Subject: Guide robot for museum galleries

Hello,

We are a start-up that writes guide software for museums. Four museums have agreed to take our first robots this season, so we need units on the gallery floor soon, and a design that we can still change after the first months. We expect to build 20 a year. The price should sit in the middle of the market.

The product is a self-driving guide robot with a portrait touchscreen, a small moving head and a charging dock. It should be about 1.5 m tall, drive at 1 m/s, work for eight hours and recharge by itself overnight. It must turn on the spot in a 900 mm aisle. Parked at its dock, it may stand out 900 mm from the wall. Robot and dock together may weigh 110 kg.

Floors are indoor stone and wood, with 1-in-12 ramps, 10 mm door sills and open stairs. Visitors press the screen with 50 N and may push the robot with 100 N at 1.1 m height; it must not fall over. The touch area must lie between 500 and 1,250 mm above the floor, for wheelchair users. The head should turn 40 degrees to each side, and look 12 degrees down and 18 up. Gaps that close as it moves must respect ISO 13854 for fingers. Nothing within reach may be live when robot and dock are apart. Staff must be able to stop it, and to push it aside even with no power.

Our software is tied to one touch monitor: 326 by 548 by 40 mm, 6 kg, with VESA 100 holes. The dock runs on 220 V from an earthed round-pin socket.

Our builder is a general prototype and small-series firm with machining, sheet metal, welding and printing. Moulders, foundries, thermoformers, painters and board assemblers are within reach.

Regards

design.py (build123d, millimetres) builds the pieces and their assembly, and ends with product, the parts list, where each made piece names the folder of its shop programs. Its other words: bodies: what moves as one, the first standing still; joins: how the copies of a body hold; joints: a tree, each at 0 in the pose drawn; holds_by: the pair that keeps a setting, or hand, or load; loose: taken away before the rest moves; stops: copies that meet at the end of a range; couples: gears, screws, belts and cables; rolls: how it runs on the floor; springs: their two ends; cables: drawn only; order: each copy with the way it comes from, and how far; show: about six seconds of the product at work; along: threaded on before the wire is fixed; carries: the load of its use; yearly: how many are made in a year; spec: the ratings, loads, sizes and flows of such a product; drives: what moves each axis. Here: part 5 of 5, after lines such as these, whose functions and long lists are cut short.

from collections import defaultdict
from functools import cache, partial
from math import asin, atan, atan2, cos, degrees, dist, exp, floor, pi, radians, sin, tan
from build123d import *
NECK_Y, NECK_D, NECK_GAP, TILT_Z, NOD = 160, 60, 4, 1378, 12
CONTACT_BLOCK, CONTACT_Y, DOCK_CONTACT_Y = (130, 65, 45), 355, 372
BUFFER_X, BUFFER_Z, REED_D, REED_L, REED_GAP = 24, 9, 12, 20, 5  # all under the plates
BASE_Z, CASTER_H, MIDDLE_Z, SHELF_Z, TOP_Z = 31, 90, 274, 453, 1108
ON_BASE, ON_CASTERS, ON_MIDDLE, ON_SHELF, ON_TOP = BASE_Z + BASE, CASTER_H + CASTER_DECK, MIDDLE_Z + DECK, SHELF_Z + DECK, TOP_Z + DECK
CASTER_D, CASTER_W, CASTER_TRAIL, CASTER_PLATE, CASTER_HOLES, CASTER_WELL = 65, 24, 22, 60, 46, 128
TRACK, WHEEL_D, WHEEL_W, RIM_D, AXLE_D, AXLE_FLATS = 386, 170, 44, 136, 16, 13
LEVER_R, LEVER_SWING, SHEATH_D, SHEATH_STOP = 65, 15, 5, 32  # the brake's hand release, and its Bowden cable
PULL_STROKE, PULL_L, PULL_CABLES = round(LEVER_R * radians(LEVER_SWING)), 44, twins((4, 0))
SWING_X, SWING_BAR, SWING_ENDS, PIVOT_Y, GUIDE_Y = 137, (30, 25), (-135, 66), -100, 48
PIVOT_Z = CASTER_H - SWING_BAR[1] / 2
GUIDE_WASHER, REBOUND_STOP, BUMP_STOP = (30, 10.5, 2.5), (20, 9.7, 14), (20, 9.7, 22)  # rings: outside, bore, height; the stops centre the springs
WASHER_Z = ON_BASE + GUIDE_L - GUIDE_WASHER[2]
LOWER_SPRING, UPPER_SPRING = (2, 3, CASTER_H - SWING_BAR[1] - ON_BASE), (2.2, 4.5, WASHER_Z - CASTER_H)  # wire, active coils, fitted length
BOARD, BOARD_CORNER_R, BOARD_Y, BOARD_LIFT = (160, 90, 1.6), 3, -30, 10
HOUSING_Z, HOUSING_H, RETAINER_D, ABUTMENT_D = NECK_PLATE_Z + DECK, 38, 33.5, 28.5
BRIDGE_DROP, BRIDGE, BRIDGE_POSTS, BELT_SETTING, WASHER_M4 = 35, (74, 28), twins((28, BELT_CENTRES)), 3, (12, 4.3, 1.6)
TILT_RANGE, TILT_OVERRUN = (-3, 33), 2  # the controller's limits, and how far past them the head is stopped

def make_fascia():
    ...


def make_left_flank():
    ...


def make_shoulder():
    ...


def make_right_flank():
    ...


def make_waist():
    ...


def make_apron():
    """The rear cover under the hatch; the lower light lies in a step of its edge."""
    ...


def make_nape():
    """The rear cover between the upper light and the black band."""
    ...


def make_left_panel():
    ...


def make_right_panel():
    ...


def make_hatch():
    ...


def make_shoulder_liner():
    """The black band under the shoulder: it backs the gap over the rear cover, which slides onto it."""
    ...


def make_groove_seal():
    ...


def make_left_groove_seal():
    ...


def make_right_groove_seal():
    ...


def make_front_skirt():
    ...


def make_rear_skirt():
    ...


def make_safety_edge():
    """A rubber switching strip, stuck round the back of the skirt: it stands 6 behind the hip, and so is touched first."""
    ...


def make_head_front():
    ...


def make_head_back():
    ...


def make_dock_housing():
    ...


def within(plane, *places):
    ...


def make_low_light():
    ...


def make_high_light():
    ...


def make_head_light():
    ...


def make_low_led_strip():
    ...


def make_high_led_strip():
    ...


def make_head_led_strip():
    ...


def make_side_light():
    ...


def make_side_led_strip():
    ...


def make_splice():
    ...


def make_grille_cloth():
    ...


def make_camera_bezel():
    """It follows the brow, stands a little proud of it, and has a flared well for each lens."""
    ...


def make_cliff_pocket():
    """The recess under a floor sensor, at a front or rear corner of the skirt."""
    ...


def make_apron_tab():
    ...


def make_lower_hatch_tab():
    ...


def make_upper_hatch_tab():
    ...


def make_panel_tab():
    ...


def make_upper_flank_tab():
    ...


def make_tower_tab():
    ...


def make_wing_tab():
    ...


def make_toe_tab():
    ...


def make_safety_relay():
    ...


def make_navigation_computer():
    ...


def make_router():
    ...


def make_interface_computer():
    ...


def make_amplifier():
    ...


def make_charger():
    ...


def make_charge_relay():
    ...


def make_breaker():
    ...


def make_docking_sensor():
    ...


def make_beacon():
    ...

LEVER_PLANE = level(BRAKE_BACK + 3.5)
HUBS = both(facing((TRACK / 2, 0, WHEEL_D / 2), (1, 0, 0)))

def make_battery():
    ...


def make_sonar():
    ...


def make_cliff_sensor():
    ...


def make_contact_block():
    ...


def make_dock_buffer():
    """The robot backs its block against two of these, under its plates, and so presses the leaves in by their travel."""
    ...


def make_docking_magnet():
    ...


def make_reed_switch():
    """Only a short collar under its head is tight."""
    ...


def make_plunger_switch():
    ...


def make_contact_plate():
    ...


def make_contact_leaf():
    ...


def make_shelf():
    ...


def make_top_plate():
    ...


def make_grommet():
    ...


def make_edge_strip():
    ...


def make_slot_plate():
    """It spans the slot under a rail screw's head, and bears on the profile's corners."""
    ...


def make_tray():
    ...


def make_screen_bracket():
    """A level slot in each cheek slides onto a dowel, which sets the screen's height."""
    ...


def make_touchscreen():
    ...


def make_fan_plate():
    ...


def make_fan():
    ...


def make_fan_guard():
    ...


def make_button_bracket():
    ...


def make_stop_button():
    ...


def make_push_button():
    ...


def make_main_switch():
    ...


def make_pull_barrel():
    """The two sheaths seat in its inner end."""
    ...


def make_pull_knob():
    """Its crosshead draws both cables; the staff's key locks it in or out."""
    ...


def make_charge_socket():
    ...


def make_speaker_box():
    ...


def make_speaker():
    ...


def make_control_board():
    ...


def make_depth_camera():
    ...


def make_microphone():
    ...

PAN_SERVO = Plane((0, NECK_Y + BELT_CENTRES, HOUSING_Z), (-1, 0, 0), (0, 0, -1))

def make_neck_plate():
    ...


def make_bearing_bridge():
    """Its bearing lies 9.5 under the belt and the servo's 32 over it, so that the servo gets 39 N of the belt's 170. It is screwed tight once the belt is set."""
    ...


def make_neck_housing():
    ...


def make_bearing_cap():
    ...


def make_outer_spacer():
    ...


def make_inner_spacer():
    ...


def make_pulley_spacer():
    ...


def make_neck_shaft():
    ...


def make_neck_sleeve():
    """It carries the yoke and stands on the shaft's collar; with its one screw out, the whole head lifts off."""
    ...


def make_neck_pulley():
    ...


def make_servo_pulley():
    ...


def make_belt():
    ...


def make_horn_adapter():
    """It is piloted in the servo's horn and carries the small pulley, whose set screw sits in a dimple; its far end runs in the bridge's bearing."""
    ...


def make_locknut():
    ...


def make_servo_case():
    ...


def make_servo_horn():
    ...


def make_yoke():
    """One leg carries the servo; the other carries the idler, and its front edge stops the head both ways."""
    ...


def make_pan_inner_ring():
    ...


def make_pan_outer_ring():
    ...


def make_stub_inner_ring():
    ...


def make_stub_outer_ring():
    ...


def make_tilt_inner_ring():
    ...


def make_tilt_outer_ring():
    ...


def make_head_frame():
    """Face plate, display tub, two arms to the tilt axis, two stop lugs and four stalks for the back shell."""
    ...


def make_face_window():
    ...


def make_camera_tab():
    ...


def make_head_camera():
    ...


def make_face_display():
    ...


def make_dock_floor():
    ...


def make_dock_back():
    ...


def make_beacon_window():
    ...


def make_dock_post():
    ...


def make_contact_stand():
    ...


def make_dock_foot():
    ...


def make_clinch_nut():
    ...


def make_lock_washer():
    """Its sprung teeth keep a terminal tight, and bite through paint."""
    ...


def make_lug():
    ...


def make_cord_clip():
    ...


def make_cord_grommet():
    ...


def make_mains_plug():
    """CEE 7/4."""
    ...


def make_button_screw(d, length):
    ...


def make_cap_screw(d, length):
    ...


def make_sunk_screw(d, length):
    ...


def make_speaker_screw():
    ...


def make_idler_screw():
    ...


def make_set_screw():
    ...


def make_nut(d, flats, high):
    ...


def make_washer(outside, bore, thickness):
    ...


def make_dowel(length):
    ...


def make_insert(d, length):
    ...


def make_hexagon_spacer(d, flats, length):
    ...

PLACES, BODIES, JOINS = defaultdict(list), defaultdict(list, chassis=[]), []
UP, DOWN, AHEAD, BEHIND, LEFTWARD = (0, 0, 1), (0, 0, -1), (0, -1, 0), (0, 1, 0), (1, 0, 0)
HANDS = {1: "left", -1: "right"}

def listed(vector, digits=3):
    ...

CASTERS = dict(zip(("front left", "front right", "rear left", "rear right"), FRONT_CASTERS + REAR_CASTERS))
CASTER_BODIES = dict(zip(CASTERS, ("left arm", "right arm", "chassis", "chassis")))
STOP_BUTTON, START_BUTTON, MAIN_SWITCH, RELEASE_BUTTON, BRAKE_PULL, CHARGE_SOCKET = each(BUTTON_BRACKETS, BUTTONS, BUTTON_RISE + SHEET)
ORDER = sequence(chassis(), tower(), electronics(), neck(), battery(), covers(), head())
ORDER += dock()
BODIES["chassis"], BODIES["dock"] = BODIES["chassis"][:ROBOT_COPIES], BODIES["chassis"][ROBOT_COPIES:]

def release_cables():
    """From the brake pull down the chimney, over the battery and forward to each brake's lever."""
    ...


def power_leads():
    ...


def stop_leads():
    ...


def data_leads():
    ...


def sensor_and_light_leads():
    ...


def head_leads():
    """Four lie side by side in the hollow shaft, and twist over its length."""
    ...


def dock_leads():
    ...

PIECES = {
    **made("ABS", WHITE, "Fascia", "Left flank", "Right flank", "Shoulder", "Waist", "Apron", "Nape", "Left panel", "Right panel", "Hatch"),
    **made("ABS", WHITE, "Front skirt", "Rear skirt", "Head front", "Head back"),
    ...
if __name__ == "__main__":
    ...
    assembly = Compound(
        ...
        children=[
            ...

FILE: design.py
            *[place * make_slot_plate() for place in PLACES["Slot plate"]],  # Slot plate
            *[place * make_button_screw(8, 50) for place in PLACES["Screw M8x50"]],  # Screw M8x50
            *[place * make_shelf() for place in PLACES["Shelf"]],  # Shelf
            *[place * make_apron_tab() for place in PLACES["Apron tab"]],  # Apron tab
            *[place * make_lower_hatch_tab() for place in PLACES["Lower hatch tab"]],  # Lower hatch tab
            *[place * make_safety_relay() for place in PLACES["Safety relay"]],  # Safety relay
            *[place * make_breaker() for place in PLACES["Breaker"]],  # Breaker
            *[place * make_docking_sensor() for place in PLACES["Docking sensor"]],  # Docking sensor
            *[place * make_button_screw(6, 12) for place in PLACES["Screw M6x12"]],  # Screw M6x12
            *[place * make_top_plate() for place in PLACES["Top plate"]],  # Top plate
            *[place * make_upper_hatch_tab() for place in PLACES["Upper hatch tab"]],  # Upper hatch tab
            *[place * make_panel_tab() for place in PLACES["Panel tab"]],  # Panel tab
            *[place * make_upper_flank_tab() for place in PLACES["Upper flank tab"]],  # Upper flank tab
            *[place * make_edge_strip() for place in PLACES["Edge strip"]],  # Edge strip
            *[place * make_grommet() for place in PLACES["Grommet"]],  # Grommet
            *[place * make_hexagon_spacer(3, 5.5, BOARD_LIFT) for place in PLACES["Board spacer"]],  # Board spacer
            *[place * make_control_board() for place in PLACES["Control board"]],  # Control board
            *[place * make_button_screw(3, 6) for place in PLACES["Screw M3x6"]],  # Screw M3x6
            *[place * make_speaker_box() for place in PLACES["Speaker box"]],  # Speaker box
            *[place * make_button_screw(4, 10) for place in PLACES["Screw M4x10"]],  # Screw M4x10
            *[place * make_speaker() for place in PLACES["Speaker"]],  # Speaker
            *[place * make_speaker_screw() for place in PLACES["Speaker screw"]],  # Speaker screw
            *[place * make_tray() for place in PLACES["Tray"]],  # Tray
            *[place * make_navigation_computer() for place in PLACES["Navigation computer"]],  # Navigation computer
            *[place * make_router() for place in PLACES["Router"]],  # Router
            *[place * make_interface_computer() for place in PLACES["Interface computer"]],  # Interface computer
            *[place * make_amplifier() for place in PLACES["Amplifier"]],  # Amplifier
            *[place * make_touchscreen() for place in PLACES["Touchscreen"]],  # Touchscreen
            *[place * make_screen_bracket() for place in PLACES["Screen bracket"]],  # Screen bracket
            *[place * make_fan_plate() for place in PLACES["Fan plate"]],  # Fan plate
            *[place * make_fan() for place in PLACES["Fan"]],  # Fan
            *[place * make_fan_guard() for place in PLACES["Fan guard"]],  # Fan guard
            *[place * make_button_screw(4, 30) for place in PLACES["Screw M4x30"]],  # Screw M4x30
            *[place * make_button_bracket() for place in PLACES["Button bracket"]],  # Button bracket
            *[place * make_stop_button() for place in PLACES["Stop button"]],  # Stop button
            *[place * make_push_button() for place in PLACES["Start button"]],  # Start button
            *[place * make_push_button() for place in PLACES["Release button"]],  # Release button
            *[place * make_main_switch() for place in PLACES["Main switch"]],  # Main switch
            *[place * make_pull_barrel() for place in PLACES["Pull barrel"]],  # Pull barrel
            *[place * make_pull_knob() for place in PLACES["Pull knob"]],  # Pull knob
            *[place * make_charge_socket() for place in PLACES["Charge socket"]],  # Charge socket
            *[place * make_nut(22, 25, 3) for place in PLACES["Button nut"]],  # Button nut
            *[place * make_neck_plate() for place in PLACES["Neck plate"]],  # Neck plate
            *[place * make_neck_housing() for place in PLACES["Neck housing"]],  # Neck housing
            *[place * make_pan_outer_ring() for place in PLACES["Pan outer ring"]],  # Pan outer ring
            *[place * make_pan_inner_ring() for place in PLACES["Pan inner ring"]],  # Pan inner ring
            *[place * make_outer_spacer() for place in PLACES["Outer spacer"]],  # Outer spacer
            *[place * make_inner_spacer() for place in PLACES["Inner spacer"]],  # Inner spacer
            *[place * make_bearing_cap() for place in PLACES["Bearing cap"]],  # Bearing cap
            *[place * make_cap_screw(4, 45) for place in PLACES["Cap screw M4x45"]],  # Cap screw M4x45
            *[place * make_neck_shaft() for place in PLACES["Neck shaft"]],  # Neck shaft
            *[place * make_dowel(16) for place in PLACES["Stop pin"]],  # Stop pin
            *[place * make_servo_case() for place in PLACES["Servo case"]],  # Servo case
            *[place * make_servo_horn() for place in PLACES["Servo horn"]],  # Servo horn
            *[place * make_cap_screw(2.5, 8) for place in PLACES["Cap screw M2.5x8"]],  # Cap screw M2.5x8
            *[place * make_horn_adapter() for place in PLACES["Horn adapter"]],  # Horn adapter
            *[place * make_cap_screw(2.5, 6) for place in PLACES["Cap screw M2.5x6"]],  # Cap screw M2.5x6
            *[place * make_pulley_spacer() for place in PLACES["Pulley spacer"]],  # Pulley spacer
            *[place * make_neck_pulley() for place in PLACES["Neck pulley"]],  # Neck pulley
            *[place * make_locknut() for place in PLACES["Locknut"]],  # Locknut
            *[place * make_set_screw() for place in PLACES["Set screw"]],  # Set screw
            *[place * make_servo_pulley() for place in PLACES["Servo pulley"]],  # Servo pulley
            *[place * make_belt() for place in PLACES["Belt"]],  # Belt
            *[place * make_stub_inner_ring() for place in PLACES["Stub inner ring"]],  # Stub inner ring
            *[place * make_stub_outer_ring() for place in PLACES["Stub outer ring"]],  # Stub outer ring
            *[place * make_hexagon_spacer(4, 8, BRIDGE_DROP) for place in PLACES["Bridge spacer"]],  # Bridge spacer
            *[place * make_bearing_bridge() for place in PLACES["Bearing bridge"]],  # Bearing bridge
            *[place * make_washer(*WASHER_M4) for place in PLACES["Washer M4"]],  # Washer M4
            *[place * make_button_screw(4, 16) for place in PLACES["Screw M4x16"]],  # Screw M4x16
            *[place * make_battery() for place in PLACES["Battery"]],  # Battery
            *[place * make_contact_block() for place in PLACES["Contact block"]],  # Contact block
            *[place * make_cap_screw(5, 70) for place in PLACES["Cap screw M5x70"]],  # Cap screw M5x70
            *[place * make_docking_magnet() for place in PLACES["Docking magnet"]],  # Docking magnet
            *[place * make_lug() for place in PLACES["Contact lug"]],  # Contact lug
            *[place * make_nut(4, 7, 3.2) for place in PLACES["Nut M4"]],  # Nut M4
            *[place * make_contact_plate() for place in PLACES["Contact plate"]],  # Contact plate
            *[place * make_front_skirt() for place in PLACES["Front skirt"]],  # Front skirt
            *[place * make_sonar() for place in PLACES["Sonar"]],  # Sonar
            *[place * make_cliff_pocket() for place in PLACES["Cliff pocket"]],  # Cliff pocket
            *[place * make_cliff_sensor() for place in PLACES["Cliff sensor"]],  # Cliff sensor
            *[place * make_sunk_screw(4, 10) for place in PLACES["Cover screw"]],  # Cover screw
            *[place * make_rear_skirt() for place in PLACES["Rear skirt"]],  # Rear skirt
            *[place * make_safety_edge() for place in PLACES["Safety edge"]],  # Safety edge
            *[place * make_fascia() for place in PLACES["Fascia"]],  # Fascia
            *[place * make_left_flank() for place in PLACES["Left flank"]],  # Left flank
            *[place * make_right_flank() for place in PLACES["Right flank"]],  # Right flank
            *[place * make_shoulder() for place in PLACES["Shoulder"]],  # Shoulder
            *[place * make_shoulder_liner() for place in PLACES["Shoulder liner"]],  # Shoulder liner
            *[place * make_waist() for place in PLACES["Waist"]],  # Waist
            *[place * make_splice() for place in PLACES["Splice"]],  # Splice
            *[place * make_groove_seal() for place in PLACES["Groove seal"]],  # Groove seal
            *[place * make_left_groove_seal() for place in PLACES["Left groove seal"]],  # Left groove seal
            *[place * make_right_groove_seal() for place in PLACES["Right groove seal"]],  # Right groove seal
            *[place * make_grille_cloth() for place in PLACES["Grille cloth"]],  # Grille cloth
            *[place * make_camera_bezel() for place in PLACES["Camera bezel"]],  # Camera bezel
            *[place * make_insert(3, 4) for place in PLACES["Insert M3"]],  # Insert M3
            *[place * make_depth_camera() for place in PLACES["Depth camera"]],  # Depth camera
            *[place * make_microphone() for place in PLACES["Microphone"]],  # Microphone
            *[place * make_apron() for place in PLACES["Apron"]],  # Apron
            *[place * make_left_panel() for place in PLACES["Left panel"]],  # Left panel
            *[place * make_right_panel() for place in PLACES["Right panel"]],  # Right panel
            *[place * make_nape() for place in PLACES["Nape"]],  # Nape
            *[place * make_low_light() for place in PLACES["Low light"]],  # Low light
            *[place * make_low_led_strip() for place in PLACES["Low LED strip"]],  # Low LED strip
            *[place * make_high_light() for place in PLACES["High light"]],  # High light
            *[place * make_high_led_strip() for place in PLACES["High LED strip"]],  # High LED strip
            *[place * make_side_light() for place in PLACES["Side light"]],  # Side light
            *[place * make_side_led_strip() for place in PLACES["Side LED strip"]],  # Side LED strip
            *[place * make_hatch() for place in PLACES["Hatch"]],  # Hatch
            *[place * make_neck_sleeve() for place in PLACES["Neck sleeve"]],  # Neck sleeve
            *[place * make_sunk_screw(5, 16) for place in PLACES["Sunk screw M5x16"]],  # Sunk screw M5x16
            *[place * make_yoke() for place in PLACES["Yoke"]],  # Yoke
            *[place * make_head_front() for place in PLACES["Head front"]],  # Head front
            *[place * make_camera_tab() for place in PLACES["Camera tab"]],  # Camera tab
            *[place * make_head_camera() for place in PLACES["Head camera"]],  # Head camera
            *[place * make_head_frame() for place in PLACES["Head frame"]],  # Head frame
            *[place * make_insert(4, 6) for place in PLACES["Insert M4"]],  # Insert M4
            *[place * make_tilt_outer_ring() for place in PLACES["Tilt outer ring"]],  # Tilt outer ring
            *[place * make_tilt_inner_ring() for place in PLACES["Tilt inner ring"]],  # Tilt inner ring
            *[place * make_face_display() for place in PLACES["Face display"]],  # Face display
            *[place * make_face_window() for place in PLACES["Face window"]],  # Face window
            *[place * make_cap_screw(2.5, 10) for place in PLACES["Cap screw M2.5x10"]],  # Cap screw M2.5x10
            *[place * make_idler_screw() for place in PLACES["Idler screw"]],  # Idler screw
            *[place * make_head_back() for place in PLACES["Head back"]],  # Head back
            *[place * make_head_light() for place in PLACES["Head light"]],  # Head light
            *[place * make_head_led_strip() for place in PLACES["Head LED strip"]],  # Head LED strip
            *[place * make_dock_floor() for place in PLACES["Dock floor"]],  # Dock floor
            *[place * make_dock_foot() for place in PLACES["Dock foot"]],  # Dock foot
            *[place * make_dock_back() for place in PLACES["Dock back"]],  # Dock back
            *[place * make_tower_tab() for place in PLACES["Tower tab"]],  # Tower tab
            *[place * make_wing_tab() for place in PLACES["Wing tab"]],  # Wing tab
            *[place * make_toe_tab() for place in PLACES["Toe tab"]],  # Toe tab
            *[place * make_contact_stand() for place in PLACES["Contact stand"]],  # Contact stand
            *[place * make_clinch_nut() for place in PLACES["Clinch nut"]],  # Clinch nut
            *[place * make_cord_grommet() for place in PLACES["Cord grommet"]],  # Cord grommet
            *[place * make_cord_clip() for place in PLACES["Cord clip"]],  # Cord clip
            *[place * make_contact_leaf() for place in PLACES["Contact leaf"]],  # Contact leaf
            *[place * make_dock_buffer() for place in PLACES["Dock buffer"]],  # Dock buffer
            *[place * make_reed_switch() for place in PLACES["Reed switch"]],  # Reed switch
            *[place * make_plunger_switch() for place in PLACES["Plunger switch"]],  # Plunger switch
            *[place * make_charger() for place in PLACES["Charger"]],  # Charger
            *[place * make_charge_relay() for place in PLACES["Charge relay"]],  # Charge relay
            *[place * make_beacon() for place in PLACES["Beacon"]],  # Beacon
            *[place * make_lock_washer() for place in PLACES["Lock washer"]],  # Lock washer
            *[place * make_lug() for place in PLACES["Earth lug"]],  # Earth lug
            *[place * make_button_screw(4, 8) for place in PLACES["Earth screw"]],  # Earth screw
            *[place * make_dock_post() for place in PLACES["Dock post"]],  # Dock post
            *[place * make_dock_housing() for place in PLACES["Dock housing"]],  # Dock housing
            *[place * make_beacon_window() for place in PLACES["Beacon window"]],  # Beacon window
            *[place * make_mains_plug() for place in PLACES["Mains plug"]],  # Mains plug
        ]
    )

RUN = 450
# The foot of a 5 degree ramp asks -3.5 degrees of a swing arm, and a 13 mm sill under the tyre 5.3.
# The body's weight lies 151 behind the pivots and holds it with 113 N m: against 101 N at the shoulder, or braking at 4.6 m/s2 (the motors' peak gives 4.0).
# Pushed harder, it leans on the springs, whose 305 N m a radian outdo the 240 that its weight loses.
SWING = [round(degrees(atan(gap / (GUIDE_Y + BUMP_STOP[0] / 2 - PIVOT_Y))), 1) for gap in (REBOUND_STOP[2] - LOWER_SPRING[2], UPPER_SPRING[2] - BUMP_STOP[2])]
WHEELS = [[f"{hand} wheel", f"Tyre-{k}"] for k, hand in enumerate(HANDS.values(), 1)] + [[f"{name} roller", f"Caster wheel-{k}"] for k, name in enumerate(CASTERS, 1)]


def hinge(name, on_body, moves, at, axis, **words):
    return {"name": name, "type": "hinge", "on": on_body, "moves": moves, "at": listed(at), "axis": listed(axis), **words}


product = {
    "name": "Museum guide robot with charging dock",
    "yearly": 20,
    "pieces": PIECES,
    "bodies": dict(BODIES),
    "joins": JOINS,
    "joints": [
        *[hinge(f"{hand} suspension", "chassis", f"{hand} arm", (side * SWING_X, PIVOT_Y, PIVOT_Z), LEFTWARD, range=SWING, holds_by="load") for side, hand in HANDS.items()],
        *[hinge(f"{hand} wheel", f"{hand} arm", f"{hand} wheel", (side * TRACK / 2, 0, WHEEL_D / 2), LEFTWARD) for side, hand in HANDS.items()],
        *[hinge(f"{name} swivel", CASTER_BODIES[name], f"{name} fork", (x, y, CASTER_H - 9), UP) for name, (x, y) in CASTERS.items()],
        *[hinge(f"{name} roller", f"{name} fork", f"{name} roller", (x, y - CASTER_TRAIL, CASTER_D / 2), LEFTWARD) for name, (x, y) in CASTERS.items()],
        hinge("pan", "chassis", "neck", (0, NECK_Y, HOUSING_Z + HOUSING_H / 2), UP, range=[-45, 45]),
        hinge("pan servo", "chassis", "pan drive", PAN_SERVO.origin, UP),
        hinge("tilt", "neck", "head", (0, NECK_Y, TILT_Z), (-1, 0, 0), range=list(TILT_RANGE)),
        {"name": "brake pull", "type": "slide", "on": "chassis", "moves": "pull knob", "at": listed(BRAKE_PULL.origin), "axis": [0, 1, 0], "range": [0, PULL_STROKE], "holds_by": ["Pull knob-1", "Pull barrel-1"]},
        *[hinge(f"{hand} release", f"{hand} arm", f"{hand} lever", within(hub, LEVER_PLANE)[0].origin, (-1, 0, 0), range=[0, LEVER_SWING]) for hand, hub in zip(HANDS.values(), HUBS)],
        {"name": "undock", "type": "slide", "on": "chassis", "moves": "dock", "at": [0, DOCK_CONTACT_Y, ON_CASTERS + BUFFER_Z], "axis": [0, 1, 0], "range": [0, RUN], "loose": True},
    ],
    "stops": [
        {"joint": f"{hand} suspension", "at": at, "between": [f"Swing arm-{k}", f"{stop}-{k}"]}
        for k, hand in enumerate(HANDS.values(), 1)
        for at, stop in zip(SWING, ("Rebound stop", "Bump stop"))
    ]
    + [{"joint": "brake pull", "at": at, "between": ["Pull knob-1", "Pull barrel-1"]} for at in (0, PULL_STROKE)],
    "springs": [
        {"copy": f"{spring}-{k}", "from": ["chassis", [side * SWING_X, GUIDE_Y, seat]], "to": [f"{hand} arm", [side * SWING_X, GUIDE_Y, on_arm]]}
        for k, (side, hand) in enumerate(HANDS.items(), 1)
        for spring, seat, on_arm in (("Lower spring", ON_BASE, CASTER_H - SWING_BAR[1]), ("Upper spring", WASHER_Z, CASTER_H))
    ],
    "couples": [
        {"follows": "pan servo", "drive": "pan", "between": ["Servo pulley-1", "Neck pulley-1"], "belt": "Belt-1"},
        *[{"follows": f"{hand} release", "drive": "brake pull", "ratio": LEVER_SWING / PULL_STROKE, "cable": True} for hand in HANDS.values()],
    ],
    # It backs at 0.2 m/s while the rear sonars see nothing within 500. Nearer, and so into the dock, it creeps at 0.05 m/s with its push limited
    # to 60 N by the driver's current, and stops within 3 of touching anything with the safety edge.
    # Both servos are limited by their current to 2.4 N m: 33 N at the ends of the neck slot, and 170 N in the pan's 2:1 belt.
    "drives": [
        *[{"joint": f"{hand} wheel", "by": [f"Hub stator-{k}", f"Hub rotor-{k}"], "rated": 6, "peak": 15, "speed": 672, "brake": True} for k, hand in enumerate(HANDS.values(), 1)],
        {"joint": "pan", "by": ["Servo case-1", "Servo horn-1"], "rated": 3.8, "peak": 4.5, "speed": 60},
        {"joint": "tilt", "by": ["Servo case-2", "Servo horn-2"], "rated": 2, "peak": 2.4, "speed": 120},
    ],
    "rolls": {"along": [0, -1, 0], "wheels": WHEELS},
    # Supply rails; the main switch in the hatch lies ahead of them all
    #   25.6 V, 40 A: battery, main switch, 40 A breaker, contactor, motor driver (15 A a wheel, 30 A peak; 0.5 A a brake), on 2 x 6 mm2.
    #   25.6 V, 10 A: 10 A breaker to the control board, on 2 x 1.5 mm2; its fuses feed the three converters (5 A, 8 A, 3 A).
    #   24 V, 3 A, steady while the battery charges: safety relay, brake release, two fans, five LED strips.
    #   24 V, switched by the safety relay and led back to the board's neck header: both servos (RS-485 in the same lead, encoders inside).
    #   19 V, 8 A: both computers.  12 V, 8 A: touchscreen, amplifier, router, lidar.
    #   5 V, 2 A from the control board: six sonars, floor and step sensors on one bus (0.4 A), inertial and docking sensors.
    #   USB 5 V from the computers: depth camera, head camera, microphone, face display.
    #   Dock: 220 V by an earthed cord to the charger; 29.2 V, 10 A to the leaves through the charge relay. That is shut only while the robot's
    #     magnet closes the reed switch and its plates press the plunger: from 3 after the leaves touch until 3 before they part (60 ms as it creeps off).
    #   Charging: from the robot's plates through the charge diode and its 15 A fuse, so that the plates are dead away from the dock.
    #     Stranded, it takes a hand charger at the socket in the hatch, which leads to the battery's own fused port, ahead of the main switch.
    # The battery's gauge gives the navigation computer charge, current and temperature on a CAN lead.
    # Each hub motor has one lead from the motor driver, with phases, Hall sensors and encoder, and one from a brake output; without current the brake is shut.
    # The stop button, the safety edge or the brake pull drops the safety relay. That cuts both servos and gives the motor driver its quick stop at once,
    # and 0.5 s later drops the contactor, and with it the brakes' current. The computers stay on; only the start button resets the relay.
    # While the release button is held, 24 V from the quick-stop lead lifts both brakes, so that a stopped robot can be pushed aside.
    # Without any power, the brake pull lifts them by its two Bowden cables; its contacts lie in series with the stop button's.
    # All leads but the single cores to the charging contacts and the earth screw carry their own return.
    "cables": power_leads() + stop_leads() + release_cables() + data_leads() + sensor_and_light_leads() + head_leads() + dock_leads(),
    "order": ORDER,
    "show": [
        {"move": {"tilt": 18}, "seconds": 0.6},
        {"move": {"roll": RUN, "undock": RUN}, "seconds": 1.8},
        {"move": {"pan": 40, "tilt": 28}, "seconds": 0.9},
        {"move": {"pan": -40}, "seconds": 1.5},
        {"move": {"pan": 0, "tilt": 0}, "seconds": 0.8},
        {"move": {"tilt": 20}, "seconds": 0.6},
    ],
    "carries": [{"on": ["Touchscreen-1"], "newtons": 50, "way": [0, 1, 0]}],
    "spec": {"size": [None, None, 1500], "grams": 89000, "volts": 25.6, "watts": 120, "run_hours": 8},
}
